Hand-over note: visit to a hospital's infection ward and its robotics lab

They move highly infectious adults between ward, scanner and theatre. Today two porters in full protection push each bed. They want a self-driving bed with a closed, negative-pressure patient pod, which follows a nurse on foot. It is a research machine, about five a year, in the middle price range.

**Patient and pod**
- One adult of up to 150 kg, in view from all round. Staff treat the patient through gloves from both sides and from the head, and pass lines in without opening the pod.
- Under the closed pod the back can lie raised by 20° and the legs by 10°.
- Pressure inside is 20 Pa below the room's. Air is filtered on its way in and out, with the ward's stock filters (thread Rd 40 of EN 148-1).
- Everything near the patient is wiped with disinfectant.
- Staff must be able to take the pod off the base with the patient in it, and carry it by its ends.

**Driving**
- Walking pace, 1.4 m/s. It climbs 1:12 ramps loaded, and parks on them. Worn floors and the foot of a ramp must not leave it without drive.
- From full speed on the level it stops within 1.5 m. The stop button takes a push of 250 N.
- With the main battery dead, staff must be able to push it for an hour.

**Fit**
- At most 2.6 m long, 0.8 m wide and 1.6 m high when closed for travel, for their lifts and doors.
- It turns on the spot within a circle of 2.7 m.
- At most 250 kg empty.
- 48 V on board, to suit their chargers, and 900 W in all. Four hours a charge, half of them on the move.

Processes and suppliers are open.

The designer's answer:

**What the wheels must do**

I budget 180 kg for the empty machine. My tally of the parts comes nearer 214 kg, so I size for 364 kg with the patient. On a 1:12 ramp, with 2% rolling resistance, two driven wheels of 200 mm each need 364 × 9.81 × 0.103 × 0.1 / 2 = 18 N·m.

**Six wheels that all stay down**

Driven wheels at one end would be simplest. With the axle 480 mm off centre, though, the far end of a 2.35 m pod sweeps a radius of about 1.66 m, and the brief allows 1.35. So the driven wheels stand in the middle, with two casters before them and two behind.

On a rigid frame this fails at the foot of a ramp. With the front casters 480 mm up the slope they stand 40 mm high, and the driven wheels hang 20 mm in the air. I therefore join each driven wheel to its front caster by a rocker, pivoted midway, and put the rear casters on a beam that rocks about the centre line. At the ramp's foot the rocker turns 4.8° and the body 1.6°, a swing of 3.2°. The rockers have ±5° and the beam ±3.7°, ended by rubber buffers. Small oil dampers calm them and have stroke to spare, so they never act as stops.

The price is a triangular support. Counted at the pivots, it reaches only 200 × 480 / 720 = 133 mm to each side at the middle, until the beam meets its buffers. Someone leaning on the pod could tip it, and buffers as short as the rockers' would let the beam swing 5° first. So the beam's are 30 mm tall, not 25, and stop it at 3.7°; a ramp taken at 45° needs 3.4°. A tilt test and uneven floors must still prove that height.

**Drives**

A 400 W servo motor gives 1.27 N·m at 3,000 rpm. Through a 20:1 planetary wheel reducer that makes 1.27 × 20 × 0.9 = 23 N·m and 150 rpm, or 1.57 m/s; the peak is 68 N·m. The spring brake holds 2.4 × 20 = 48 N·m.

Grip is the tighter limit. With the mass over the middle, each driven tyre carries a sixth of it, 595 N, and climbing needs a friction of 184 / 595 = 0.31. Backing up a ramp needs a little more, since the pull then lifts the driven end of each rocker. The reducer's output bearing, rated 5 kN, carries the wheel directly.

**Rockers and frame**

Each rocker is up to three layers of 15 mm plate, in 6061-T6. The middle one carries drive and pivot, and screwed cheeks thicken it before and behind the pivot. Both rockers turn on one steel tube, 35 mm across and held in four blocks. The wheel stands 75 mm outside the pivot, and a caster can trail 40 mm sideways, which twists the pivot by 595 × 0.115 = 68 N·m. Two bushes, 35 mm apart at their middles, carry that at about 5 MPa.

The base is 30 mm slotted profile: a cabinet frame of 1,400 by 720 mm and an open deck of 1,830 mm. A welded frame would be stiffer, but a research machine gets new fittings often, and slots take them anywhere.

**A shell that seals and wipes clean**

A film tent would be lighter, but it needs hoops for the glove rings and has folds that hold dirt. I choose two vacuum-formed shells: a white ABS tub from 6.35 mm sheet and a clear polycarbonate hood from 6 mm. Both average 4 mm after forming, and the deepest corners thin to about 2. That asks for draft and wide radii everywhere.

Suction alone can't close the joint: 20 Pa on 1.5 m² makes 30 N. The hood's foam seal needs about 10 kPa, so latches 405 mm apart along the sides pull 405 × 25 × 0.01 = 100 N each. There are fourteen, and they go past dead centre.

Eight glove ports and two service ports have rubber stretched over rigid rings. Air enters through two filters at the head, and leaves at the foot through prefilters, hoses, two more filters and a battery blower.

**Keeping the patient's weight off the tub**

A bed that stood on the tub's floor would load thin, hot-formed ABS. Instead, eight aluminium posts pass through the floor and stand on ties of the stainless carrying rail below. The bolts clamp metal on metal, and a flange on each post presses a silicone washer onto the tub. The bed lies on the posts, held by four pull-out pins, so it lifts out for cleaning without opening a seal.

The rail is 32 × 4 mm tube. With 219 kg spread evenly over the bed's length and the pod carried by its ends, the rail alone would see 167 MPa, below its yield of 205. If the bed's beams passed all the load to the end ties, it would see 66. I estimate 105, still to be proved under load, and a jolt of half as much again makes that 158. A wall of 2 mm would see about 150, and 225 with the jolt, which is past its yield.

**Raising back and legs**

Tall lifting gear has no room under the bed. Each rest turns on two cranks and stands on two locking gas struts, which lie under the seat. An upper body of 70 kg, 0.36 m from the hinge, makes 247 N·m. On arms of 44 mm that is 247 / 2 / 0.044 = 2.8 kN a strut, and each locks to 7. The back rises 23° and the legs 13°, where screws on the cranks meet the beams.

**Holding the pod on the deck**

Lugs under the rail straddle a deck member and hold the pod lengthwise. Four clamps and eight straps hold it down. Each clamp's jaw is a lever: a hand knob lifts its tail with about 940 N, 25 mm from the ridge on which it rocks, and its nose presses the rail 73 mm beyond, with 940 × 25 / 73 = 320 N.

**Making five a year**

Only the two shells earn tools of their own. Profiles and channels are sawn and drilled in jigs, plates and panels laser cut, pivot blocks milled. Latches, port lids, jaws and brackets are printed in PA12, then tumbled and lacquered so that they can be wiped. Motors, reducers, casters, dampers, struts, filters and blower are bought.

**Seeing, stopping and wiring**

Two lidars under opposite corners see all round, and two depth cameras at the front follow the nurse. The stop button opens a two-channel safety relay. The drivers brake at 1.2 m/s², and 1.5 s after the trip torque and brake current are cut. The button's 3 mm plate holds it 22 mm above the flat of the rail behind: 250 × 22 / (42 × 3² / 6) = 87 MPa.

For pushing by hand, a held switch feeds the brakes from a 24 V standby battery. Motor cables leave the floor near the rocker pivots, with slack for the swing. The strut levers' Bowden cables run under the boards.

**Building and serving**

The lower frame comes first, then the running gear from below. Floor and electrics follow, then posts, roof, deck, sensors and panels. The pod is built apart: rail, tub, then posts. It is laid on the deck, gets its bed and is clamped; blower and hood come last. Once its rocker is off the shaft, a motor comes off with four screws while its reducer stays on the rocker. Inlet filters change from outside.

**Check against the brief**

- Size: met; 2.35 m long, 0.73 m wide over main switch and screw heads, 1.44 m high. Spot turn: met, 2.4 m.
- Mass: met by tally, about 214 of 250 kg; to be weighed, with the parts that are still to be drawn.
- Pace: met straight ahead on the level, 1.57 m/s. Not met in turns: the foot end, 1.2 m from the middle, keeps to 0.2 m/s, so a quarter turn takes 1.2 × π / 2 / 0.2 = 9 s, and the nurse must wait at corners. On loaded ramps it isn't met either: the computer keeps to 0.8 m/s, so that the motors can still stop it downhill. Both stay open: turns need a contact edge with more give, ramps more braking torque and grip, or the hospital must agree to these speeds.
- Ramp: torque met, 23 against 18 N·m. Grip for climbing and parking is to be tested, above all on wet floors. If it falls short, the rocker pivots must move toward the driven wheels, to load them more.
- Uneven floors: met at the foot of a ramp taken straight, 3.2° of 5°. Worn floors and ramps taken askew are to be tested with the beam's taller buffers.
- Stopping: to be tested; 1.57² / 2.4 = 1.03 m plus reaction time, if the floor is dry.
- Stop button: met, 87 MPa in a plate that yields at about 190.
- Power: not shown yet; the ramp at 0.8 m/s takes 2 × 18 × 8 = 288 W at the wheels, and electronics about 110 W. Both motors at their full 400 W would pass 900 W, so each driver is set to draw 380 W at most: 2 × 380 + 110 = 870 W. The electronics are to be measured; if they pass 140 W, the drivers must be set lower.
- Voltage: met, with a 48 V battery. Whether the hospital's chargers suit its iron phosphate cells and socket is to be asked.
- Four hours: met for the drive by estimate; 1,440 Wh × 0.8 / 180 W = 6.4 h. The blower runs on its own battery, whose life is to be tested.
- Pushing by hand: met for the brakes, 1.2 Ah / 0.8 A = 1.5 h. The force to push it against reducers and motors is to be tested.
- Back and legs: the rests pass the 20° and 10° asked, at 23° and 13°. Under the closed hood, a back at 20° leaves about 0.34 m above the pad at the chest. Whether a patient of 150 kg fits is to be tried; if not, the hood must be made higher.
- View: met through the hood, though the white tub and seal hide the lowest 80 mm above the mattress, and about twice that from the ends. Gloves and lines: met, with eight glove and two service ports. Reach is to be tried with staff.
- Pressure of 20 Pa: to be tested. Filter thread: met.
- Wiping: met in the layout of tub and bed. Outside, the printed blower bracket and shoe, clamp jaws, pod stops and lidar mounts are lacquered too, since bare nylon is harder to clean. The lacquer is to be tested with the ward's disinfectant, and so are the ABS and polycarbonate under stress, which some kinds crack. Any that do must be kept off the pod.
- Carrying the loaded pod: not met with four people, at 219 / 4 = 55 kg each. Plug-in crossbars must let eight lift, at 27 kg each. Their length, and a hold on the rail that clears deck and hoses, are to be worked out and tested.
- Price: not costed; parts and tools are to be priced, and the hospital asked for its range in figures.

Three weak spots stay open. The mattress is 1.9 m long, so taller patients bend their knees. The hospital must say how tall its patients are; the 2.6 m allowed leaves room for a longer pod. Nobody may sit on the end of a raised backrest, since 1,470 N there would put about 12 kN on each strut. Someone will, so both rests need stays that take this load off the struts at every angle. How they fit under the bed, and how the levers free them, is to be worked out. Behind, the pod overhangs the cabinet by 0.48 m, and only a scan near the floor guards it. It could crush someone leaning in, so its foot end needs a contact edge that trips the safety relay. To suit one, the computer holds the foot end to 0.2 m/s in backing and turning, from which it stops in 0.2² / 2.4 = 17 mm plus reaction time. The edge must give by more than that, and its lead must part when the pod comes off; both are to be worked out.

The model that follows has no crossbars, stays or contact edge yet. Until they are drawn and proved, the machine isn't released.

design.py (build123d, millimetres) builds the pieces and their assembly, and ends with product, the parts list, where each made piece names the folder of its shop programs. Part 1 of 5:

FILE: design.py
"""Nurse-following bed robot with a negative-pressure isolation pod. The head end, at -x, is the front; left is -y."""
from functools import cache
from math import asin, atan2, cos, degrees, hypot, radians, sin, sqrt, tan

from build123d import *


SIDES = (-1, 1)
X, Y, Z = Vector(1, 0, 0), Vector(0, 1, 0), Vector(0, 0, 1)
ON_BASE = (Align.CENTER, Align.CENTER, Align.MIN)
HANGING = (Align.CENTER, Align.CENTER, Align.MAX)

# ---- Metric coarse threads
PITCH = {3: 0.5, 4: 0.7, 5: 0.8, 6: 1, 8: 1.25}
CLEAR = {3: 3.4, 4: 4.5, 5: 5.5, 6: 6.6, 8: 9}
PILOT, M6_WASHER = 3.3, 1.6  # the hole for a 4.2 thread-forming screw; the thickness of an ISO 7089 washer

# ---- Frame, cabinet and deck: slotted profile of the 30 series, slot 8, 0.87 kg/m
P, SLOT_W, SLOT_LIP, SLOT_ROOM, SLOT_DEPTH, CORE_D, CORNER_VOID, KEY_HOLE, WASHER_SEAT = 30, 8.2, 2.2, 16.5, 9, 6.8, 4.5, 6.5, 13
FRAME_L, FRAME_W, FRAME_Z, DECK_Z = 1400, 720, 310, 670
END_X, SIDE_Y, CROSS_L = (FRAME_L - P) / 2, (FRAME_W - P) / 2, FRAME_W - 2 * P
INNER_Y, BEARER_X, BEARER_HOLE_Y, POST_X, SILL_L = 200, (-130, 240), 110, 240, 300
FLOOR_T, ROOF_T, ROOF_EAVE = 1.5, 1, 4
ROOF_Z = DECK_Z - ROOF_T
BAY_LOW, BAY_HIGH = FRAME_Z + 2 * P, ROOF_Z - P
PANEL_H, PANEL_T, PANEL_GAP, PANEL_SCREW_IN = BAY_HIGH - BAY_LOW, 1.2, 0.5, 11
END_BAY, MID_BAY = END_X - POST_X - 1.5 * P, 2 * POST_X - 2 * P
PULL_D, SIDE_PULL_Z, FRONT_PULL_Z, END_SCREW_Z = 18, 588, 629, (400, 515, 625)
FLOOR_TOP, FLOOR_BLOCK_X = FRAME_Z + P + FLOOR_T, (-657, 238, 657)
DECK_POSTS, DECK_POST_H, DECK_TOP, DECK_INNER_Y = (-840, -460, -225, 80, 345, 725, 960), 80, 770, 170
DECK_FRONT, DECK_REAR = DECK_POSTS[0] - P / 2, DECK_POSTS[-1] + P / 2

# ---- Running gear
WHEEL_D, WHEEL_W, TRACK, HUB_D, HUB_RECESS, HUB_SPIGOT, WHEEL_PCD, WHEEL_SUNK = 200, 65, 550, 150, 30, 66, 108, 14
AXLE_Z = WHEEL_D / 2
MOTOR_W, MOTOR_L, MOTOR_CAP_W, MOTOR_CAP_L, REDUCER_FLANGE, REDUCER_D = 140, 130, 128, 46, 170, 120
DRIVE_SPIGOT, DRIVE_PCD = 110, 145  # the flange of a 130-frame servo motor
INPUT_D, INPUT_KEY, INPUT_PLAY, INPUT_LEAD_IN = 14, 5, 0.03, 0.5  # the motor's shaft and key slide into the reducer's input, F7/h6
SUN_THRUST_Z, SUN_FLOAT = 27, 0.3  # the carrier's thrust face, from the reducer's flange, and the sun's room before it
PLATE_T, MOUNT_W, MOUNT_L, MOUNT_T = 15, 80, 710, 12
MOUNT_Z = FRAME_Z - MOUNT_T
PIVOT_X, PIVOT_Z, ROCKER_Y, SWING = -240, 255, 200, 5
ROCKER_W, ROCKER_TOP, ROCKER_WAIST, ROCKER_KEEL = 3 * PLATE_T, 264, 203, 76
SHAFT_D, SHAFT_PLAY, BLOCK_T, BLOCK_UNDER, BLIND_BORE, COLLAR_D, COLLAR_W = 35, 0.05, 44, 35, 38, 56, 16
BUSH_D, BUSH_PRESS, BUSH_L, BUSH_FLANGE, END_FLOAT = 39, 0.06, 14, 2, 0.2
SHAFT_TUBE, SHAFT_BORE, SHAFT_ROUGH = 36, 28, 35.4  # shaft and beam pin as bought, and as turned for grinding
BEAM_BLOCK_BORE, BEAM_BLOCK_BORE_Y, CASTER_BLOCK_BORE, HUB_POCKET = 34, 42, 48, (24, 22)  # these only lighten
SLEEVE_D, SLEEVE_L, SLEEVE_FLANGE, SLEEVE_FLANGE_T, SLEEVE_PCD = 50, 47, 72, 6, 61
BLOCK_GAP = SLEEVE_L / 2 + BUSH_FLANGE + END_FLOAT
SHAFT_L, FORK_W = 526, ROCKER_W + 0.1  # the caster block's slot is milled to suit the three plates as measured
BEAM_X, BEAM_Z, BEAM_GAP, BEAM_L, BEAM_TOP, BEAM_BLOCK_W, BEAM_PIN_L = 480, 240, 100, 500, 266, 130, 128
CASTER_X, CASTER_Y, CASTER_H, CASTER_D, CASTER_W, TRAIL = 480, 200, 185, 150, 38, 40
CASTER_PLATE, CASTER_HOLES, CASTER_BLOCK = (108, 92, 4), (80, 60), (100, 92, 40)
BLOCK_BOLTS = [(-CASTER_X + x, 215) for x in (-36, 0, 36)]  # x and z, as are the next two
FRONT_SCREWS = [(-455, 252), (-455, 235), (-404, 216), (-356, 265), (-356, 245), (-356, 216), (-305, 216), (-336, 146), (-306, 146)]
REAR_SCREWS = [(-170, 216), (-122, 265), (-122, 245), (-122, 216), (-72, 216), (-21, 252), (-21, 216), (26, 245)]
BEAM_SCREWS = [(s * CASTER_Y + y, 210) for s in SIDES for y in (-14, 14)]  # y and z, as are the next two
BEAM_END_HOLES = [(s * 218, 242) for s in SIDES]
COVER_SCREWS = [(s * 45, BEAM_Z + z) for s in SIDES for z in (-14, 14)]
DAMPER_L, DAMPER_D, DAMPER_EYE, DAMPER_STROKE = 80, 17, 10, 25  # the stroke outlasts the buffers' give, so that no damper is an end stop
ROCKER_EYE, BEAM_EYE = (88, 246), (140, 236)  # a damper's lower eye: how far from the pivot, how high
LUG_W, LUG_PIN, LUG_LAP, ROCKER_LUG_H, BEAM_LUG_H, BEAM_LUG_SCREW = 20, 9, 5, 25, 20, 35
BUFFER_D, BUFFER_ARM = 25, 228
BEAM_BUFFER_H, BEAM_SWING = 30, 3.7  # taller than the rockers' buffers, to catch a leaning pod sooner

# ---- Sensors and fittings
LIDAR_X, LIDAR_Y, LIDAR_W, LIDAR_DROP, LIDAR_PLATE_T = 645, 305, 60, 32, 5
LIDAR_SCREWS = [(LIDAR_X - END_X, LIDAR_Y - SIDE_Y), (42, LIDAR_Y - SIDE_Y), (LIDAR_X - END_X, 42)]
CAMERA_X, CAMERA_Y, CAMERA_TURN, CAMERA_SIZE = -769, 95, 28, (34, 180, 32)
SHELF_T, ARM_Y, ARM_L = 4, 120, 100
STOP_Z, STOP_T, CHARGE_X = 720, 3, 292
SWITCHES, BUTTON_HOLE = {"Main switch": (-90, 55), "Start button": (-30, 55)}, 16.2  # in the right rear panel
RELEASE_X = 890  # under the deck's right rear brace, where whoever pushes the bed keeps a thumb on it
MAIN_WINDOW, MAIN_SCREWS = (19, 32), [(0, -26), (0, 26)]
ANTENNA_AT, ANTENNA_STUD = (-520, 250), 12
CLAMP_X, CLAMP_Y, STAND_W, STAND_T, STAND_TOP, FOOT_T = (-612, 460), 323, 76, 15, 838, 8
FOOT_BLOCK, FOOT_PITCH, FOOT_SUNK = (25, 15, 28), 55, 6  # width, height and length
YOKE_IN, YOKE_T = 25, 12
JAW_W, JAW_TAIL, BRIDGE_LOW, BRIDGE_HIGH, WINDOW_TOP, JAW_PLAY = 54, 12, 760, 775.5, 826, 1
JAW_LOW, JAW_HIGH = BRIDGE_HIGH + JAW_PLAY, WINDOW_TOP - JAW_PLAY
JAW_BOLT_X, JAW_BOLT_Z, JAW_BOLT_SUNK, JAW_SLOT, JAW_WASHER = 13, 811, 6, (801, 814), (15, 1.2)
JAW_TRAVEL, JAW_GROOVE, JAW_GRIP, THRUST_D, THRUST_L = 30, 7, 92.5, 8, 50
TOOTH, NOSE_OVER = 3, 12  # the pitch of the teeth between jaw and nose, and how far the nose reaches past the rail's middle
KNOB_Z, KNOB_H, KNOB_STUD, KNOB_TURNS = 757, 26, 30, 4  # its shoulder as tightened, and the turns that free the jaw
STRAP_X, STRAP_W = (-730, -305, 160, 550), 50
ANCHOR_T, ANCHOR_H, ANCHOR_BAR = 2.5, 24, 10
POD_STOP_Y, POD_STOP_T = (165, 255), 9
POD_STOP_SCREWS = [(238, DECK_TOP - P / 2), (238, DECK_Z + P / 2), (183, DECK_Z + P / 2)]

# ---- In the cabinet
BATTERY_X, BATTERY_SIZE, MAT_T, MAT_SQUEEZE = 55, (300, 260, 170), 3, 0.4
BATTERY_Z = FLOOR_TOP + MAT_T - MAT_SQUEEZE
HOOP_X, HOOP_W, HOOP_T, HOOP_R, HOOP_L = (-30, 110), 40, 2, 2, 2 * INNER_Y + P
HOOP_H, HOOP_INSIDE = BATTERY_Z + BATTERY_SIZE[2] - FLOOR_TOP, BATTERY_SIZE[1] + 1
UNITS = {  # size, places, and each socket as the end that it is on and its y, or as 0 and its x if it is on top
    "Servo driver": ((150, 100, 45), [(-320, -100), (-320, 100)], [(1, -36), (1, -12), (1, 12), (1, 36), (0, -55), (0, 55)]),
    "Computer": ((140, 250, 70), [(-520, 0)], [(1, -22), (1, 22), (-1, -60), (-1, 60), (-1, -100), (-1, 100)]),
    "Router": ((110, 84, 30), [(-440, 275)], [(1, -20), (1, 20), (-1, -20), (-1, 20), (0, -35)]),
    "Standby battery": ((110, 70, 40), [(410, -272)], [(1, 15), (1, -15)]),
    "Converter 24 V": ((130, 98, 38), [(375, 90)], [(1, -20), (-1, 20)]),
    "Converter 12 V": ((130, 98, 38), [(375, -90)], [(1, 20), (-1, -20), (-1, 20)]),
}
SOCKET_H, SOCKET_OUT, SHOULDER = 15, 6, 18  # of the units' sockets, and of the modules' terminals under their tops
DIN_X, DIN_L, DIN_W, DIN_H = 580, 340, 35, 7.5  # top-hat rail TH 35 of EN 60715
MODULES = {"Charge fuse": ((85, 22, 70), -138), "Breaker": ((85, 36, 70), -105), "Contactor": ((80, 45, 85), -50), "Terminal block": ((70, 72, 50), 25),
           "Safety relay": ((100, 45, 105), 110)}  # size, y
BOARD_AT, BOARD_SIZE, BOARD_HOLES, SPACER_H = (420, 272), (170, 76, 1.6), [(x, s * 33) for x in (-80, 0, 80) for s in SIDES], 12
BOARD_PLUGS = {"J1": (-60, -28), "J2": (-60, 28), "J3": (60, 28), "J4": (60, -28), "J5": (40, 28), "J6": (-40, -28), "J7": (-40, 28), "J8": (20, -28),
               "J9": (-20, -28), "J10": (-20, 28), "J11": (40, -28), "J12": (20, 28)}
GROMMET_HOLE, LEAD_HOLE, SHELF_HOLE = 32, 25, (-720, 0)
FLOOR_GROMMETS = [(-190, -100), (-190, 100), (-LIDAR_X, -LIDAR_Y), (LIDAR_X, LIDAR_Y), (-645, 0), (CHARGE_X, -275)]

# ---- Tub and hood
TUB_Z, RIM_Z = 802, 1014
TUB_WALL, HOOD_WALL, SHEET_L, SHEET_W = 4, 4, 2480, 900  # the sheet, and its mean walls after forming; the deepest corners thin to 2
RIM_PLAN = [(-1155, 102), (-937, 350), (931, 350), (1155, 250)]  # one side of the rim, seen from above
RIM_CORNERS = (60, 90, 300, 95)
RIM_WIDTH, LIP_HEIGHT, LIP_EDGE, LIP_DRAFT = 36, 20, 18, 1.5  # the rim's edges are rounded into one bead
KNEE_X, CREST_X, RIM_BEND = 930, 1105, 40  # the rim climbs from knee to crest at both ends
HEAD_RISE, FOOT_RISE = 88, 98
TUB_LEAN = {"nose": 20, "cheek": 17, "side": 9, "taper": 9, "foot": 9}
HOOD_LEAN = {"nose": -30, "cheek": -16, "side": -21, "taper": -21, "foot": -31}
HOOD_SET_IN = {"nose": (0, 0), "cheek": (20, 20), "side": (0, 28), "taper": (28, 10), "foot": (0, 0)}  # from the tub's wall, at each end of a stretch
TUB_CORNER, TUB_EDGE, TUB_BLEND, RECESS_R = 55, 28, 22, 15  # wide radii for the hot sheet
TUB_BLEND_INSIDE = 18.3  # allows for the sheet's thickness over these ridges of the tool
NOTCHES = [(-668, 180), (-318, 90), (162, 90), (514, 180)]  # x, width
NOTCH_Y, NOTCH_Z = 205, 857
ARCH_W, ARCH_TOP, ARCH_R = 176, 1066, 80  # the inlet filters' recess
ARCH_X, ARCH_Z, ARCH_LEAN = -1016, 982, 15  # a point of its back wall, and how that leans
STEP_X, STEP_Z, STEP_LEAN, STEP_SLOPE = 982, 945, 8, 24  # the foot end is stepped back under the blower's roof
NICHE_W, NICHE_Z, NICHE_DEPTH = 270, 1022, 25  # the blower's recess
RIDGE_X, RIDGE_Z, RIDGE_R, CROWN_R = -1400, 1440, 28000, 450  # the hood's top: the highest point of its long arc, which lies ahead of the hood, and both radii
HOOD_SHOULDER, HOOD_FOOT_R, HOOD_BROW, HOOD_NOSE_R = 50, 150, 24, 30
SEAL_IN, SEAL_W, SEAL_H, SEAL_LIP, SEAL_SQUEEZE, HOOD_TRIM = 5, 25, 19, 7, 3.6, 14

# ---- What the pod carries
RAIL_D, RAIL_WALL, RAIL_Y, RAIL_KNEE, RAIL_END, RAIL_RISE, RAIL_BEND = 32, 4, 225, 950, 1160, 11, 80
RAIL_Z = TUB_Z - RAIL_D / 2
TIE_X, TIE_SECTION, TIE_L = (-890, -410, 260, 890), (40, 20, 1.5, 3), 436  # a box tube has width, height, wall and corner radius
RAIL_LUG, RAIL_LUG_PLAY = (40, 22, 4), 1  # length, height and thickness
WASHER_T, WASHER_SQUEEZE, SCREW_SEAL_T = 2, 0.4, 1.2
SIDE_PORTS, HEAD_PORT = [(-511, 1250), (8, 1227), (630, 1191)], (160, 1220)  # x and z; y and z
GLOVE_LID, GLOVE_BORE, GLOVE_HOLE, GLOVE_COLLAR_D, GLOVE_COLLAR, GLOVE_NECK, CUFF_END = 200, 152, 160, 208, 31, 46, 8
SERVICE_PORT, SERVICE_LID, SERVICE_BORE, SERVICE_COLLAR, SERVICE_NECK, SERVICE_PCD = (200, 898), 130, 90, 26, 52, 116
GASKET_T, GASKET_SQUEEZE, LID_WALL, FILM = 5, 0.8, 3, 0.6
GLOVE_GROOVE, SERVICE_GROOVE, GROOVE_EDGE = (194, 21, 8, 6), (100, 34.5, 6, 4), 0.8  # root diameter, height, width, and the O-ring's cord
GLOVE_CATCH, SERVICE_CATCH = (174, 38.5, 6.5, 5), (104, 44.5, 6.5, 5)  # a shallower groove in each neck, whose O-ring holds the lid
NECK_IN, LID_LUGS, LID_LUG_W, BARB, BARB_PRESS = 10, 6, 16, 1.2, 0.2
LATCH_X, FOOT_LATCH_Y, HEAD_LATCH_X = [20 + 405 * k for k in range(-2, 3)], 100, -1020
LATCH_W, LEVER_W, LATCH_LUG_W, LATCH_PAD, LATCH_FACE, LATCH_END = 70, 40, 22, 8, 28, -86  # how far out the pad's and the latch's faces stand, and where the handle ends
LEVER_PIVOT, HOOK_PIVOT, LATCH_PIN, LATCH_GAP, LATCH_OPEN = (22, -44), (19, -66), 5, 0.3, 90  # out from the wall and up from the rim
HOOK_T, HOOK_LIP, LATCH_SQUEEZE, LATCH_SCREWS = 8, 3, 1.2, (22, 62)  # the hook is drawn short by as much as it springs
FILTER_D, FILTER_Z, RD40, RD40_PITCH = 125, (1000, 870), 40, 3.63  # thread Rd 40 x 1/7 of EN 148-1
BLOWER_AT, BLOWER_SIZE, CANISTER_D, CANISTER_Y = (1084, 0, 956), (106, 228, 84), 112, 66
BRACKET_W, BRACKET_SCREWS = 120, [(s * 48, z) for s in SIDES for z in (930, 980)]
SHOE, SHOE_Z, SHOE_PLAY, SHOE_BACK, SHOE_LOCK = (44, 74, 50), 961, 0.4, 8, (31, 7)  # the knob's hole: how far from the blower, how deep
OUTLET_X, OUTLET_Y, HOSE_D, HOSE_SPIGOT = 1032, 194, 36, 30.8
OUTLET_SHANK, OUTLET_NUT, PREFILTER_THREAD, OUTLET_KEY, OUTLET_KEY_D = 28, (52, 8), 12, (-RD40 / 2, 0), 5.5
PATCH_Z, PATCH_SIZE, PATCH_WINDOW, PATCH_HOLES = 1210, (216, 110, 2), 58, (196, 90)

# ---- The bed in the tub
BED_Y, BED_POST_D, BED_POST_H, POST_FLANGE, POST_FOOT_D, POST_HOLE = 140, 24, 52, 38, 20, 22  # the tub's holes leave it room to expand
POST_SEAL_D, POST_SEAL_T, POST_SQUEEZE, HEAD_HOLE = 36, 5, 1, 15
SPIGOT_D, SPIGOT_H, LOCK_PIN_D, LOCK_PIN_GRIP = 10, 18, 5, 20
BED_BEAM, BED_BEAM_L, BED_W, BED_T, PAD_T = (30, 30, 3), 1820, 500, 3, 60  # the channel has width, height and wall
BED_Z = TUB_Z + BED_POST_H + BED_BEAM[1]
BED_HEAD, HIP_X, KNEE_HINGE_X, BED_FOOT, BOARD_GAP, PAD_GAP = -968, -260, 215, 928, 36, 30  # the boards' gap stays over 25, for a finger
END_NOTCH = (35, 45, 70)  # for a release lever, and to keep the lower inlet clear: its depth and both half widths
BACK_END, LEG_END = 23, 13  # as far as the shut hood leaves room for the patient
REST_BUFFER_X, REST_BUFFER_H, REST_BUFFER_HOLE = (-820, -520, 480, 780), 3, 6.5
HINGE_PIN, HINGE_BUSH, HINGE_FLANGE, HINGE_WASHER, STRUT_PIN, PIN_L = 10, 12, 1, 1.6, 8, 20  # the thin washer leaves the hinge end play on its pin's shoulder
CRANK_T, CRANK_ARM, CRANK_SCREWS, CRANK_STOP_X = 10, 44, (45, 165), 22
STRUT_L, STRUT_D, STRUT_ROD, STRUT_TUBE, STRUT_STROKE = 205, 28, 10, 140, 20  # between its eyes with the rest flat; where its tube ends
STRUT_PLATE_T, STRUT_EYE_DROP, STRUT_PLATE_BOLT = CRANK_T + 2 * HINGE_FLANGE, 41, 50
CRANK_Y, SEAT_X = BED_Y + (BED_BEAM[0] + STRUT_PLATE_T) / 2, (HIP_X + KNEE_HINGE_X) / 2
SPAR_L, SPAR_START, SPAR_SCREW, SPAR_Y = 610, 26, 290, CRANK_Y + (CRANK_T + BED_BEAM[0]) / 2
SEAT_SPAR_L, SEAT_SCREW, SEAT_SPAR_Y = KNEE_HINGE_X - HIP_X + 32, 200, SPAR_Y + HINGE_FLANGE
SECTIONS = {  # the middle of its spars, their y, the pitch of its screws, and the underside of its board
    "back": (HIP_X - SPAR_START - SPAR_L / 2, SPAR_Y, SPAR_SCREW, BED_Z + REST_BUFFER_H),
    "seat": (SEAT_X, SEAT_SPAR_Y, SEAT_SCREW, BED_Z),
    "leg": (KNEE_HINGE_X + SPAR_START + SPAR_L / 2, SPAR_Y, SPAR_SCREW, BED_Z + REST_BUFFER_H),
}
BELT_T, BELT_SLOT_Y, BELT_SLOT = 1.5, 208, (54, 6)
LEVER_BOX, LEVER_SCREWS = (50, 32, 16), [(-38, 0), (-14, 0)]

# ---- Materials, finishes and bought units
ALUMINIUM, SHEET, EXTRUDED, STAINLESS, SHAFT_STEEL = "aluminium 6061-T6", "aluminium 5052-H32", "aluminium 6063-T6", "stainless steel 304", "steel C45"
BRIGHT, GREY, WHITE, LACQUERED, BLUE, BLACK = "aluminium", "#7c7c7a paint", "#ecebe4 plastic", "#ecebe4 paint", "#1a3c9c paint", "black paint"
RATIO = 20
MOTOR = "brushless servo motor 48 V 400 W, 3000 rpm, with spring brake 24 V 2.4 N m and encoder"
REDUCER = f"planetary wheel reducer {RATIO}:1, 80 N m, sealed output bearing 5 kN"
CASTER = "swivel castor 150, 200 kg, polyurethane tyre, ball races"
DAMPER = f"oil damper with eyes, {DAMPER_L} long, stroke {DAMPER_STROKE}"
BUSH = "flanged bush ISO 3547 35 x 39 x 16, bronze lined with PTFE"
LIDAR = "2D lidar, 270 degrees, 24 V 4 W"
STOP_BUTTON = "emergency stop button 16, three break contacts, 24 V 2 A"
BLOWER = "filter blower 14.4 V, 120 to 235 l/min, with its own protected battery and display"
STAR_KNOB = "star knob 40 with stud M8 x 30"
GAS_STRUT = "locking gas strut 10/28, stainless, with clevises, stroke 20, 900 N, oil damped, with a brake valve that locks it rigidly both ways to 7 kN"
RELEASE_LEVER = "release lever for two locking gas struts, spring return, with twin Bowden cables"
BRIGHT_SCREWS = ("Side panel screw", "End panel screw", "End plate screw", "Hood plate screw", "Latch screw", "Service screw", "Bracket screw",
                 "Tub bolt", "Bed screw", "Spar screw", "Crank stop", "Strut plate bolt", "Lever screw", "Jaw bolt", "Main switch screw")
SCREWS = {
    "Frame screw": "ISO7380 M8x20", "Rail bolt": "ISO4762 M6x30", "Arm bolt": "ISO4762 M6x35", "End plate screw": "ISO7380 M8x12", "Side panel screw": "ISO7380 M5x12",
    "End panel screw": "ISO7380 M5x8", "Floor screw": "ISO7380 M6x10", "Floor block screw": "ISO7380 M5x12", "Cheek screw": "ISO7380 M6x40", "Caster block bolt": "ISO4762 M6x80",
    "Sleeve screw": "ISO4762 M5x16", "Collar screw": "ISO4026 M8x12", "Shaft set screw": "ISO4026 M8x16", "Shaft block screw": "ISO4762 M8x30",
    "Mount screw": "ISO4762 M6x20", "Motor screw": "ISO4762 M8x25", "Reducer screw": "ISO4762 M8x25", "Wheel bolt": "ISO4762 M8x35", "Beam screw": "ISO7380 M8x30",
    "Cover screw": "ISO7380 M6x25", "Pin set screw": "ISO4026 M8x16", "Beam block screw": "ISO4762 M8x30", "Caster screw": "ISO7380 M8x16",
    "Rocker lug screw": "ISO4762 M6x25", "Beam lug screw": "ISO4762 M6x25", "Lidar mount screw": "ISO7380 M5x12", "Lidar screw": "ISO7380 M3x10",
    "Camera screw": "ISO7380 M4x10", "Stop plate screw": "ISO7380 M5x10", "Socket screw": "ISO7380 M5x10", "Hoop screw": "ISO7380 M6x12", "Chock screw": "ISO4762 M6x14",
    "Unit screw": "ISO7380 M4x10", "Top-hat screw": "ISO7380 M4x10", "Spacer screw": "ISO7380 M3x8", "Board screw": "ISO7380 M3x6", "Stand screw": "ISO7380 M6x20",
    "Foot screw": "ISO4762 M6x25", "Toe screw": "ISO4762 M6x16", "Pod stop screw": "ISO7380 M6x18", "Hood plate screw": "ISO7380 M4x14", "Service screw": "TAPPING 4.2x19",
    "Latch screw": "TAPPING 4.2x16", "Bracket screw": "TAPPING 4.2x16", "Blower screw": "ISO4762 M5x16", "Tub bolt": "ISO7380 M8x16", "Lever screw": "ISO7380 M4x10",
    "Bed screw": "ISO7380 M6x16", "Spar screw": "ISO4762 M6x12", "Crank stop": "ISO4762 M8x10", "Strut plate bolt": "ISO4762 M8x30", "Jaw bolt": "ISO4762 M5x100",
    "Anchor screw": "ISO7380 M6x10", "Main switch screw": "ISO7380 M3x6",
}


# ---------------------------------------------------------------- Sketches, holes and standard parts
def at(origin, z=Z, x=None):
    return Plane(origin, x_dir=x, z_dir=z).location


def both_ends(*places):
    """The places, and the same turned half round the robot's middle."""
    return [Rot(0, 0, turn) * p for turn in (0, 180) for p in places]


def grid(length, width):
    return [(i * length / 2, j * width / 2) for i in SIDES for j in SIDES]


def circle_of(pcd, count, start=0):
    return [Rot(0, 0, start + 360 * k / count) * Pos(pcd / 2, 0) for k in range(count)]


def outline(corners):
    """A sketch through (x, y) corners; a third number rounds that corner."""
    turning = sum(a[0] * b[1] - a[1] * b[0] for a, b in zip(corners, corners[1:] + corners[:1]))
    with BuildSketch() as shape:
        Polygon(*[c[:2] for c in corners[::1 if turning > 0 else -1]], align=None)
        for c in corners:
            if len(c) > 2:
                fillet(shape.vertices().sort_by_distance((*c[:2], 0))[0], c[2])
    return shape.sketch


def symmetric(half):
    """The corners of an outline from those on one side of x = 0."""
    return half + [(-c[0], *c[1:]) for c in reversed(half)]


def spun(profile):
    """A solid of revolution about z from (radius, z) corners."""
    with BuildPart() as body:
        revolve(Plane.XZ * outline(profile), Axis.Z)
    return body.part


def ring(outside, bore, low, high, edge=0):
    """The profile of a plain ring or rod, with chamfered outer edges if edge is given."""
    r = outside / 2
    rim = [(r - edge, low), (r, low + edge), (r, high - edge), (r - edge, high)] if edge else [(r, low), (r, high)]
    return [(bore / 2, low), *rim, (bore / 2, high)]


def hole(d, depth):
    return spun(ring(d, 0, -depth, 0))


def tapped(size, depth):
    """A blind thread, with the tap drill's run-on and point."""
    r, end = round(size - PITCH[size] + 0.01, 1) / 2, depth + 3 * PITCH[size]
    return spun([(0, 0), (size / 2, 0), (size / 2, -depth), (r, -depth), (r, -end), (0, -end - r / tan(radians(59)))])


def counterbored(size, depth, d, sunk):
    return spun([(0, 0), (d / 2, 0), (d / 2, -sunk), (CLEAR[size] / 2, -sunk), (CLEAR[size] / 2, -depth), (0, -depth)])


def seat(d, depth):
    """A bore for a fit, with its lead-in."""
    return spun([(0, 0), (d / 2 + 0.5, 0), (d / 2, -0.5), (d / 2, -depth), (0, -depth)])


def cut(cutter, places):
    """Takes the cutter out of the part in hand at each place."""
    with Locations(*places):
        add(cutter, mode=Mode.SUBTRACT)


def slab(length, width, height, corner, edge=0):
    """A block on z = 0 with round upright corners, and a rounded top edge if edge is given."""
    with BuildPart() as block:
        with BuildSketch():
            RectangleRounded(length, width, corner)
        extrude(amount=height)
        if edge:
            fillet(block.edges().group_by(Axis.Z)[-1], edge)
    return block.part


def plate(corners, thickness, *holes):
    """A flat piece on z = 0; each set of holes is a diameter and its places."""
    with BuildPart() as flat:
        with BuildSketch():
            add(outline(corners))
            for d, spots in holes:
                with Locations(*spots):
                    Circle(d / 2, mode=Mode.SUBTRACT)
        extrude(amount=thickness)
    return flat.part


def oblong(length, width, corner):
    return symmetric([(length / 2, -width / 2, corner), (length / 2, width / 2, corner)])


def socketed(profile, key, depth):
    """A turned screw with a hexagon socket in its top."""
    with BuildPart() as screw:
        add(spun(profile))
        with BuildSketch(Plane.XY.offset(max(p[1] for p in profile))):
            RegularPolygon(key / 2, 6, major_radius=False)
        extrude(amount=-depth, mode=Mode.SUBTRACT)
    return screw.part


@cache
def make_screw(name):
    kind, size = name.split()
    d, length = map(float, size.lstrip("M").split("x"))
    shank = [(0, -length), (d / 2 - 0.5, -length), (d / 2, 0.5 - length), (d / 2, 0)]
    if kind == "ISO4762":
        r, key = {3: (2.75, 2.5), 5: (4.25, 4), 6: (5, 5), 8: (6.5, 6)}[d]
        return socketed(shank + [(r, 0), (r, 0.9 * d), (0.9 * r, d), (0, d)], key, 0.55 * d)
    if kind == "TAPPING":
        return socketed([(0, -length), (0.1 * d, -length), (d / 2, 0.8 * d - length), (d / 2, 0), (4, 0), (4, 2), (2.6, 3.5), (0, 3.5)], 2.5, 1.9)
    if kind == "ISO4026":
        return socketed(shank + [(0, 0)], d / 2, d / 2)
    r, key = {3: (2.85, 2), 4: (3.8, 2.5), 5: (4.75, 3), 6: (5.25, 4), 8: (7, 5)}[d]
    return socketed(shank + [(r, 0), (r, 0.08 * d), (0.9 * r, 0.22 * d), (0.7 * r, 0.42 * d), (0.46 * r, 0.55 * d), (0, 0.55 * d)], key, 0.35 * d)


def make_nut(size, flats, height):
    with BuildPart() as nut:
        with BuildSketch():
            RegularPolygon(flats / 2, 6, major_radius=False)
            Circle(size / 2, mode=Mode.SUBTRACT)
        extrude(amount=height)
    return nut.part


def make_washer():
    return spun(ring(12, 6.4, 0, M6_WASHER))


def make_slot_nut(size):
    """Its origin is on the profile's face; the slot runs along x. A sprung ball on its back keeps it where it is put."""
    with BuildPart() as nut:
        extrude(Plane.YZ * outline(symmetric([(4.5, -8), (7.7, -4.8), (7.7, -SLOT_LIP), (3.9, -SLOT_LIP), (3.9, -0.6)])), 8, both=True)
        with Locations((5.5, 0)):
            add(spun([(0, -8), (1.5, -8), (0.5, -SLOT_DEPTH), (0, -SLOT_DEPTH)]))
        cut(hole(size, SLOT_DEPTH), [(0, 0)])
    return nut.part


def make_lock_nut(size):
    flats, low, high = {4: (7, 3.2, 5), 6: (10, 5.2, 7), 8: (13, 6.8, 9)}[size]
    with BuildPart() as nut:
        add([make_nut(size, flats, low), spun([(size / 2, low), (0.47 * flats, low), (0.4 * flats, high), (size / 2, high)])])
    return nut.part


AT = {}  # the places of each piece's copies
ONCE = [Location()]

# ---------------------------------------------------------------- Frame and deck
# A bar's tapped end carries a button screw whose head slides into the next bar's slot; a key reaches it through a hole in that bar.
LOW, HIGH, DECK = FRAME_Z + P / 2, ROOF_Z - P / 2, DECK_Z + P / 2
ARM_X, ARM_Z = P / 2 - END_X - ARM_L, FRAME_Z - SHELF_T - P / 2
BARS = {  # width, length, how many ends are tapped, places
    "Side rail": (2 * P, FRAME_L, 2, [at((-FRAME_L / 2, s * SIDE_Y, FRAME_Z + P), X, Y) for s in SIDES]),
    "End rail": (P, CROSS_L, 2, [at((s * END_X, -CROSS_L / 2, LOW), Y, Z) for s in SIDES]),
    "Inner rail": (P, FRAME_L - 2 * P, 2, [at((P - FRAME_L / 2, s * INNER_Y, LOW), X, Y) for s in SIDES]),
    "Bearer": (2 * P, 2 * INNER_Y - P, 2, [at((x, P / 2 - INNER_Y, LOW), Y, Z * s) for x, s in zip(BEARER_X, SIDES)]),
    "Sill": (P, SILL_L, 0, [at((s * END_X, -SILL_L / 2, LOW + P), Y, Z) for s in SIDES]),
    "Corner post": (P, PANEL_H, 2, [Pos(x, y, BAY_LOW) for x, y in grid(2 * END_X, 2 * SIDE_Y)]),
    "Middle post": (2 * P, PANEL_H, 2, [at((x, y, BAY_LOW), Z, Y) for x, y in grid(2 * POST_X, 2 * SIDE_Y)]),
    "Top rail": (P, FRAME_L, 0, [at((-FRAME_L / 2, s * SIDE_Y, HIGH), X, Y) for s in SIDES]),
    "Cross rail": (P, CROSS_L, 2, [at((x, -CROSS_L / 2, HIGH), Y, Z) for x in (-END_X, -POST_X, POST_X, END_X)] + [at((x, -CROSS_L / 2, DECK_TOP - P / 2), Y, Z) for x in DECK_POSTS]),
    "Deck rail": (P, DECK_REAR - DECK_FRONT, 0, [at((DECK_FRONT, s * SIDE_Y, DECK), X, Y) for s in SIDES]),
    "Deck end rail": (P, CROSS_L, 2, [at((x, -CROSS_L / 2, DECK), Y, Z) for x in (DECK_POSTS[0], DECK_POSTS[-1])]),
    "Deck inner rail": (P, DECK_REAR - DECK_FRONT - 2 * P, 2, [at((DECK_FRONT + P, s * DECK_INNER_Y, DECK), X, Y) for s in SIDES]),
    "Deck post": (P, DECK_POST_H, 1, [Pos(x, s * SIDE_Y, DECK_Z + P) for x in DECK_POSTS[:-2] for s in SIDES]),
    "Rear deck post": (P, DECK_POST_H, 1, [Pos(x, s * SIDE_Y, DECK_Z + P) for x in DECK_POSTS[-2:] for s in SIDES]),
    "Deck brace": (P, DECK_POSTS[-1] - DECK_POSTS[-2] - P, 2, [at((DECK_POSTS[-2] + P / 2, s * SIDE_Y, DECK + DECK_POST_H), X, Y) for s in SIDES]),
    "Camera arm": (P, ARM_L, 0, [at((ARM_X, s * ARM_Y, ARM_Z), X, Y) for s in SIDES]),
    "Camera bar": (P, 2 * ARM_Y - P, 2, [at((ARM_X + P / 2, P / 2 - ARM_Y, ARM_Z), Y, Z)]),
}
AT.update({name: bar[3] for name, bar in BARS.items()})


def cores(width):
    return [0] if width == P else [-P / 2, P / 2]


def tapped_ends(name):
    """The mouths of a bar's tapped cores, facing out, in its own coordinates."""
    width, length, ends, _ = BARS[name]
    return [at((0, y, z), way, X) for z, way in [(0, -Z), (length, Z)][:ends] for y in cores(width)]


def in_bar(name, copy, place):
    """Whether the place lies in that copy of a bar, just under its surface or deeper."""
    width, length, _, places = BARS[name]
    p = (places[copy].inverse() * place * Pos(0, 0, -1)).position
    return abs(p.X) < P / 2 and abs(p.Y) < width / 2 and 0 < p.Z < length


AT["Frame screw"] = [p * end * Pos(0, 0, SLOT_LIP) for name in BARS if name != "Side rail" for p in AT[name] for end in tapped_ends(name)]
SILL_BOLTS = [at((x, y, BAY_LOW - SLOT_DEPTH), Z, Y) for x, y in grid(2 * END_X, SILL_L - 70)]
DECK_BOLTS = [Pos(x, s * SIDE_Y, DECK_Z + P - SLOT_DEPTH) for x in (-510, 0, 600) for s in SIDES]
DECK_BOLTS += [at((x, s * DECK_INNER_Y, DECK_Z + P - SLOT_DEPTH), Z, Y) for x in (-END_X, POST_X, END_X) for s in SIDES]  # these take the straps' pull
ARM_BOLTS = [at((-END_X, s * ARM_Y, ARM_Z - P / 2 + SLOT_DEPTH), -Z, Y) for s in SIDES]
AT["Rail washer"] = SILL_BOLTS + DECK_BOLTS + ARM_BOLTS
AT["Rail bolt"], AT["Arm bolt"] = ([p * Pos(0, 0, M6_WASHER) for p in seats] for seats in (SILL_BOLTS + DECK_BOLTS, ARM_BOLTS))


def cross_holes(name):
    """Where a bar is drilled through: the mouth and depth of each key hole, and the mouths of its counterbored bolt holes."""
    own = AT[name][0].inverse()
    heads = [own * p for p in AT["Frame screw"] if in_bar(name, 0, p)]
    keys = [(p * Pos(0, 0, depth - SLOT_LIP), depth) for p in heads for depth in [BARS[name][0] if abs(Plane(p).z_dir.Y) > 0.5 else P]]
    if name == "Bearer":
        keys += [(own * at((BEARER_X[0] - P / 2, s * BEARER_HOLE_Y, FRAME_Z), -Z), P) for s in SIDES]
    return keys, [own * p * Pos(0, 0, SLOT_DEPTH) for p in AT["Rail washer"] if in_bar(name, 0, p)]


@cache
def profile_section(width):
    slot = outline(symmetric([(4.3, -SLOT_DEPTH), (SLOT_ROOM / 2, -5), (SLOT_ROOM / 2, -SLOT_LIP), (SLOT_W / 2, -SLOT_LIP), (SLOT_W / 2, 1)]))
    with BuildSketch() as section:
        RectangleRounded(P, width, 2)
        with Locations(*both_ends(Pos(0, width / 2), *(Pos(P / 2, y) * Rot(0, 0, -90) for y in cores(width)))):
            add(slot, mode=Mode.SUBTRACT)
        with Locations(*[(0, y) for y in cores(width)]):
            Circle(CORE_D / 2, mode=Mode.SUBTRACT)
        with Locations(*grid(P - 6.8, width - 6.8)):
            RectangleRounded(CORNER_VOID, CORNER_VOID, 1, mode=Mode.SUBTRACT)
        if width > P:
            add(outline(symmetric([(4.5, -9), (9, -4.5), (12.8, -4.5), (12.8, 4.5), (9, 4.5), (4.5, 9)])), mode=Mode.SUBTRACT)
    return section.sketch


def make_bar(name):
    keys, bolts = cross_holes(name)
    with BuildPart() as bar:
        extrude(profile_section(BARS[name][0]), BARS[name][1])
        holes = [p * hole(KEY_HOLE, depth) for p, depth in keys] + [p * counterbored(6, P, WASHER_SEAT, SLOT_DEPTH) for p in bolts]
        add(holes + [p * hole(8, thread_depth(name)) for p in tapped_ends(name)], mode=Mode.SUBTRACT)
    return bar.part


def thread_depth(name):
    return 11 if name == "Side rail" else 22


def make_end_plate():
    return plate(oblong(P, 2 * P, 2), 3, (CLEAR[8], [(0, y) for y in cores(2 * P)]))


def make_end_cap():
    with BuildPart() as cap:
        add(slab(P, P, 3, 2, 1))
        Cylinder(CORE_D / 2 + 0.04, 8, align=HANGING)
    return cap.part


AT["End plate"] = both_ends(*(at((FRAME_L / 2, s * SIDE_Y, FRAME_Z + P), X, Y) for s in SIDES))
AT["End plate screw"] = [p * Pos(0, y, 3) for p in AT["End plate"] for y in cores(2 * P)]
AT["End cap"] = [at((ARM_X, s * ARM_Y, ARM_Z), -X, Y) for s in SIDES]


# ---------------------------------------------------------------- Panels, floor and roof
def panel_screws(bay):
    """Round a side panel, from its middle. Each place's y points at the bar that its block clips into."""
    along, up = ((-122, 0, 122), (0,)) if bay == END_BAY else ((-138, 0, 138), (-83, 83))
    return both_ends(*(Pos(x, PANEL_H / 2 - PANEL_SCREW_IN) for x in along), *(Pos(bay / 2 - PANEL_SCREW_IN, y) * Rot(0, 0, -90) for y in up))


def make_side_panel():
    return plate(oblong(END_BAY - 2 * PANEL_GAP, PANEL_H - 2 * PANEL_GAP, 2), PANEL_T, (CLEAR[5], panel_screws(END_BAY)))


def make_switch_panel():
    with BuildPart() as panel:
        add(make_side_panel())
        cut(hole(BUTTON_HOLE, PANEL_T), [(*SWITCHES["Start button"], PANEL_T)])
        cut(slab(MAIN_WINDOW[0] + 0.5, MAIN_WINDOW[1] + 0.5, PANEL_T, 1), [SWITCHES["Main switch"]])
        cut(hole(CLEAR[3], PANEL_T), [Pos(SWITCHES["Main switch"]) * Pos(*spot, PANEL_T) for spot in MAIN_SCREWS])
    return panel.part


def make_middle_panel():
    return plate(oblong(MID_BAY - 2 * PANEL_GAP, PANEL_H - 2 * PANEL_GAP, 2), PANEL_T, (CLEAR[5], panel_screws(MID_BAY)), (PULL_D, [(0, SIDE_PULL_Z - BAY_MIDDLE)]))


BAY_MIDDLE = (BAY_LOW + BAY_HIGH) / 2
END_SCREWS = [(s * SIDE_Y, z) for s in SIDES for z in END_SCREW_Z]
END_PANEL = symmetric([(SILL_L / 2, BAY_LOW + 1, 1), (SILL_L / 2, FLOOR_TOP - FLOOR_T, 1), (CROSS_L / 2 - 1, FLOOR_TOP - FLOOR_T, 1), (CROSS_L / 2 - 1, BAY_LOW + 1, 1),
                       (FRAME_W / 2, BAY_LOW + 1, 2), (FRAME_W / 2, DECK_Z - 1, 2)])


def make_front_panel():
    return plate(END_PANEL, PANEL_T, (CLEAR[5], END_SCREWS), (PULL_D, [(0, FRONT_PULL_Z)]))


def make_rear_panel():
    return plate(END_PANEL, PANEL_T, (CLEAR[5], END_SCREWS))


def make_panel_block(middle):
    """Its two barbed legs clip into the slot, whose middle is at that z; z = 0 is the panel's back."""
    face = PANEL_SCREW_IN
    with BuildPart() as block:
        Box(18, 2 * face, 22, align=HANGING)
        for s in SIDES:
            leg = [(0, 2.9), (0, 4.05), (SLOT_LIP, 4.05), (SLOT_LIP, 4.5), (8, 3.6), (8, 2.9)]
            extrude(Plane.YZ * outline([(face + y, middle + s * z) for y, z in leg]), 9, both=True)
        cut([hole(5, 12), hole(4.2, 22)], [(0, 0)])
    return block.part


def make_finger_pull():
    r = PULL_D / 2
    return spun([(0, -12), (r - 0.5, -12), (r + 0.4, -PANEL_T - 0.1), (r - 0.1, -PANEL_T - 0.1), (r - 0.1, 0), (r + 2, 0), (r + 1.5, 1), (r - 1.5, 1), (r - 1.5, -10.5), (0, -10.5)])


def unit_screws(name):
    length, width, _ = UNITS[name][0]
    return grid(length - 30, width - 30) if name in ("Servo driver", "Computer") else [(s * (length / 2 - 15), 0) for s in SIDES]


FLOOR_SCREWS = [(x, s * INNER_Y) for x in (-620, -330, 330, 620) for s in SIDES]
HOOP_SCREWS = [(x, s * INNER_Y) for x in HOOP_X for s in SIDES]
CHOCK_SCREWS = [(BATTERY_X + x, y) for x, y in grid(BATTERY_SIZE[0] + 40, 80)]
UNIT_SCREWS = [(x + i, y + j) for name, unit in UNITS.items() for x, y in unit[1] for i, j in unit_screws(name)]
DIN_SCREWS = [(DIN_X, s * (DIN_L / 2 - 12)) for s in SIDES]
BOARD_SCREWS = [(BOARD_AT[0] + x, BOARD_AT[1] + y) for x, y in BOARD_HOLES]
FLOOR_BLOCKS = [(x, s * (INNER_Y + P / 2 + PANEL_SCREW_IN)) for x in FLOOR_BLOCK_X for s in SIDES]
ROOF_GROMMET, RELEASE_GROMMET = (630, 0), (630, 255)


def make_floor():
    return plate(oblong(FRAME_L - 2 * P - 1, CROSS_L - 1, 3), FLOOR_T, (CLEAR[6], FLOOR_SCREWS + HOOP_SCREWS + CHOCK_SCREWS), (CLEAR[4], UNIT_SCREWS + DIN_SCREWS),
                 (CLEAR[5], FLOOR_BLOCKS), (CLEAR[3], BOARD_SCREWS), (GROMMET_HOLE, FLOOR_GROMMETS))


def make_roof():
    """It covers the whole top frame, and spills run off over the end panels. The deck's bolts clamp it, each set in sealant."""
    return plate(oblong(FRAME_L + 2 * ROOF_EAVE, FRAME_W, 3), ROOF_T, (CLEAR[6], [(p.position.X, p.position.Y) for p in DECK_BOLTS]), (GROMMET_HOLE, [ROOF_GROMMET, RELEASE_GROMMET]),
                 (ANTENNA_STUD + 0.5, [ANTENNA_AT]))


PANEL_Y = FRAME_W / 2 - 1 - PANEL_T
END_BAYS = both_ends(*(at((-s * (POST_X + P + END_BAY / 2), -PANEL_Y, BAY_MIDDLE), -Y, X) for s in SIDES))
AT["Side panel"], AT["Switch panel"] = END_BAYS[:3], END_BAYS[3:]
AT["Middle panel"] = both_ends(at((0, -PANEL_Y, BAY_MIDDLE), -Y, X))
AT["Rear panel"], AT["Front panel"] = ([p] for p in both_ends(at((FRAME_L / 2, 0, 0), X, Y)))
AT["Panel block"] = [p * spot for places, bay in ((END_BAYS, END_BAY), (AT["Middle panel"], MID_BAY)) for p in places for spot in panel_screws(bay)]
AT["Side panel screw"] = [p * Pos(0, 0, PANEL_T) for p in AT["Panel block"]]
AT["End panel screw"] = both_ends(*(at((FRAME_L / 2 + PANEL_T, y, z), X, Z) for y, z in END_SCREWS))
AT["Finger pull"] = both_ends(at((0, -PANEL_Y - PANEL_T, SIDE_PULL_Z), -Y)) + [at((-FRAME_L / 2 - PANEL_T, 0, FRONT_PULL_Z), -X)]
AT["Floor"] = [Pos(0, 0, FLOOR_TOP - FLOOR_T)]
AT["Floor screw"] = [Pos(x, y, FLOOR_TOP) for x, y in FLOOR_SCREWS]
AT["Floor block"] = [at((x, y, FLOOR_TOP - FLOOR_T), Z, X if y < 0 else -X) for x, y in FLOOR_BLOCKS]
AT["Floor block screw"] = [Pos(x, y, FLOOR_TOP) for x, y in FLOOR_BLOCKS]
GROMMETS = {"Motor grommet": FLOOR_GROMMETS[:2], "Lidar grommet": FLOOR_GROMMETS[2:4], "Camera grommet": FLOOR_GROMMETS[4:5], "Charge grommet": FLOOR_GROMMETS[5:]}
AT.update({name: [Pos(x, y, FLOOR_TOP - FLOOR_T) for x, y in spots] for name, spots in GROMMETS.items()})
AT["Roof"] = [Pos(0, 0, ROOF_Z)]

AT["Roof grommet"], AT["Release grommet"] = ([Pos(*spot, ROOF_Z)] for spot in (ROOF_GROMMET, RELEASE_GROMMET))

# ---------------------------------------------------------------- Rockers
# Their plates are drawn as seen from the left: x is the robot's x, y the height above the floor.
PIVOT, AXLE = Pos(PIVOT_X, PIVOT_Z), Pos(0, AXLE_Z)
NOSE = [(-376, 276, 5), (-394, 238, 10), (-428, ROCKER_TOP, 10), (-505, ROCKER_TOP, 5), (-505, 225, 4), (-528, 225, 2), (-528, ROCKER_WAIST, 2), (-366, ROCKER_WAIST, 30)]
SADDLE = [(5, ROCKER_TOP, 20), (-58, ROCKER_TOP, 10), (-86, 236, 10), (-104, 276, 5)]
BLOCK_SCREWS = [(x, s * (ROCKER_Y + k * (BLOCK_GAP + BLOCK_T / 2))) for x in (-28, 28) for s in SIDES for k in SIDES]
MOUNT_SCREWS = grid(56, 2 * SIDE_Y)
POST_KEYS = grid(P, 2 * SIDE_Y)  # a key reaches the middle posts' screws through the pivot plate
PIVOT_SPARES, BEAM_SPARES = [(s * 25, y) for s in SIDES for y in (-295, -100, 0, 100, 295)], grid(40, 286)
BEAM_BLOCK_SCREWS = grid(50, 100)
SET_SCREWS = (10, 28)  # from an outer block's inner face


def make_rocker_plate():
    with BuildPart() as link:
        with BuildSketch() as shape:
            add(outline(NOSE + [(-338, ROCKER_KEEL, 35), (110, ROCKER_KEEL, 20), (110, 240, 35)] + SADDLE))
            with Locations(AXLE):
                Circle(REDUCER_FLANGE / 2 + 1)
            with Locations(PIVOT):
                Circle(SLEEVE_FLANGE / 2 + 2)
            fillet([v for v in shape.vertices() if abs(v.X - PIVOT_X) < 40 or abs(v.X) < 85 and v.Y < AXLE_Z], 6)
            with Locations(*(AXLE * p for p in circle_of(DRIVE_PCD, 6) + circle_of(DRIVE_PCD, 4, 45))):
                Circle(8 / 2, mode=Mode.SUBTRACT)
            with Locations(*(PIVOT * p for p in circle_of(SLEEVE_PCD, 4, 45))):
                Circle(5 / 2, mode=Mode.SUBTRACT)
            with Locations(*FRONT_SCREWS, *REAR_SCREWS, *BLOCK_BOLTS):
                Circle(CLEAR[6] / 2, mode=Mode.SUBTRACT)
        extrude(amount=PLATE_T)
        cut(seat(DRIVE_SPIGOT, PLATE_T), [AXLE * Pos(0, 0, PLATE_T)])
        cut(seat(SLEEVE_D, PLATE_T), [PIVOT * Pos(0, 0, PLATE_T)])
    return link.part


FRONT_CHEEK = NOSE + [(-350, 132, 6), (-292, 132, 3), (-292, 276, 3)]
REAR_CHEEK = SADDLE + [(-188, 276, 3), (-188, ROCKER_WAIST, 3), (64, ROCKER_WAIST, 3), (60, 251, 10)]


def make_outer_front_cheek():
    return plate(FRONT_CHEEK, PLATE_T, (CLEAR[6], FRONT_SCREWS + BLOCK_BOLTS), (5, [(PIVOT_X - ROCKER_EYE[0], ROCKER_EYE[1])]))


def make_inner_front_cheek():
    return plate(FRONT_CHEEK, PLATE_T, (6, FRONT_SCREWS), (CLEAR[6], BLOCK_BOLTS))


def make_outer_rear_cheek():
    return plate(REAR_CHEEK, PLATE_T, (CLEAR[6], REAR_SCREWS), (5, [(PIVOT_X + ROCKER_EYE[0], ROCKER_EYE[1])]))


def make_inner_rear_cheek():
    return plate(REAR_CHEEK, PLATE_T, (6, REAR_SCREWS))


def make_front_caster_block():
    with BuildPart() as block:
        Box(*CASTER_BLOCK, align=ON_BASE)
        with Locations((0, 0, ROCKER_WAIST - CASTER_H)):
            Box(CASTER_BLOCK[0], FORK_W, CASTER_BLOCK[2], align=ON_BASE, mode=Mode.SUBTRACT)
        cut(tapped(8, 16), [at(spot, -Z) for spot in grid(*CASTER_HOLES)])
        cut(counterbored(6, 30, 11, 7), [at((x + CASTER_X, -CASTER_BLOCK[1] / 2, z - CASTER_H), -Y) for x, z in BLOCK_BOLTS])
        cut(hole(6, 30), [at((x + CASTER_X, CASTER_BLOCK[1] / 2, z - CASTER_H), Y) for x, z in BLOCK_BOLTS])
    return block.part


def make_pivot_sleeve():
    """Its flange lies on the rocker's middle plate, whose mid-plane is z = 0."""
    r, bore, end, low = SLEEVE_D / 2 - 0.01, BUSH_D / 2, SLEEVE_L / 2, PLATE_T / 2
    flange = ring(SLEEVE_FLANGE, 2 * r, low, low + SLEEVE_FLANGE_T, 0.5)
    with BuildPart() as sleeve:
        add(spun([(bore, 0.5 - end), (bore + 0.5, -end), (r - 0.5, -end), (r, 0.5 - end), *flange, (r, end - 0.5), (r - 0.5, end), (bore + 0.5, end), (bore, end - 0.5)]))
        cut(hole(CLEAR[5], SLEEVE_FLANGE_T), [p * Pos(0, 0, low + SLEEVE_FLANGE_T) for p in circle_of(SLEEVE_PCD, 4, 45)])
    return sleeve.part


def make_pivot_bush():
    r = (BUSH_D + BUSH_PRESS) / 2
    return spun([(SHAFT_D / 2, -BUSH_L), (r - 0.5, -BUSH_L), (r, 1 - BUSH_L), (r, 0), (23.5, 0), (23.5, BUSH_FLANGE), (SHAFT_D / 2, BUSH_FLANGE)])


def make_pivot_shaft():
    return spun(ring(SHAFT_D - SHAFT_PLAY, SHAFT_BORE, -SHAFT_L / 2, SHAFT_L / 2, 1))


def make_collar():
    with BuildPart() as collar:
        add(spun(ring(COLLAR_D, SHAFT_D, 0, COLLAR_W, 1)))
        cut(hole(8, COLLAR_D / 2), [at((COLLAR_D / 2, 0, COLLAR_W / 2), X)])
    return collar.part


def shaft_block(bore_depth):
    """The shaft's axis is z, and y points up; the face toward the rocker is z = 0."""
    with BuildPart() as block:
        extrude(outline(symmetric([(MOUNT_W / 2, -BLOCK_UNDER, 12), (MOUNT_W / 2, MOUNT_Z - PIVOT_Z)])), -BLOCK_T)
        cut(seat(SHAFT_D, bore_depth), [(0, 0)])
        cut(tapped(8, 20), [at((x, MOUNT_Z - PIVOT_Z, -BLOCK_T / 2), Y) for x in {x for x, _ in BLOCK_SCREWS}])
    return block.part


def make_inner_shaft_block():
    return shaft_block(BLOCK_T)


def make_outer_shaft_block():
    with BuildPart() as block:
        add(shaft_block(BLIND_BORE))
        cut(hole(20, BLOCK_T), [(0, 0)])
        cut(hole(8, BLOCK_UNDER), [at((0, -BLOCK_UNDER, -z), -Y) for z in SET_SCREWS])
    return block.part


def make_pivot_plate():
    return plate(oblong(MOUNT_W, MOUNT_L, 3), MOUNT_T, (CLEAR[6], MOUNT_SCREWS + PIVOT_SPARES), (CLEAR[8], BLOCK_SCREWS + POST_KEYS))


def on_rocker(out, x=0, z=0):
    """On each rocker, left then right: a place that faces outward, so far out from the middle plate's mid-plane."""
    return [at((x, s * (ROCKER_Y + out), z), Y * s, X) for s in SIDES]


def rocker_layer(layer):
    return [at((0, s * (ROCKER_Y + layer * PLATE_T) + PLATE_T / 2, 0), -Y, X) for s in SIDES]


AT["Rocker plate"] = rocker_layer(0)
AT["Outer front cheek"] = AT["Outer rear cheek"] = rocker_layer(1)
AT["Inner front cheek"] = AT["Inner rear cheek"] = rocker_layer(-1)
AT["Cheek screw"] = [p for spot in FRONT_SCREWS + REAR_SCREWS for p in on_rocker(ROCKER_W / 2, *spot)]
AT["Front caster block"] = [at((-CASTER_X, s * ROCKER_Y, CASTER_H), Z, X * -s) for s in SIDES]
AT["Caster block bolt"] = [p for spot in BLOCK_BOLTS for p in on_rocker(CASTER_BLOCK[1] / 2 - 7, *spot)]
AT["Pivot sleeve"] = [at((PIVOT_X, s * ROCKER_Y, PIVOT_Z), -Y, X) for s in SIDES]
AT["Sleeve screw"] = [p * spot * Pos(0, 0, PLATE_T / 2 + SLEEVE_FLANGE_T) for p in AT["Pivot sleeve"] for spot in circle_of(SLEEVE_PCD, 4, 45)]
AT["Rocker bush"] = [p * at((0, 0, k * SLEEVE_L / 2), Z * k) for p in AT["Pivot sleeve"] for k in SIDES]
AT["Pivot shaft"] = [at((PIVOT_X, 0, PIVOT_Z), Y)]
AT["Inner shaft block"] = [at((PIVOT_X, s * (ROCKER_Y - BLOCK_GAP), PIVOT_Z), Y * s, X * -s) for s in SIDES]
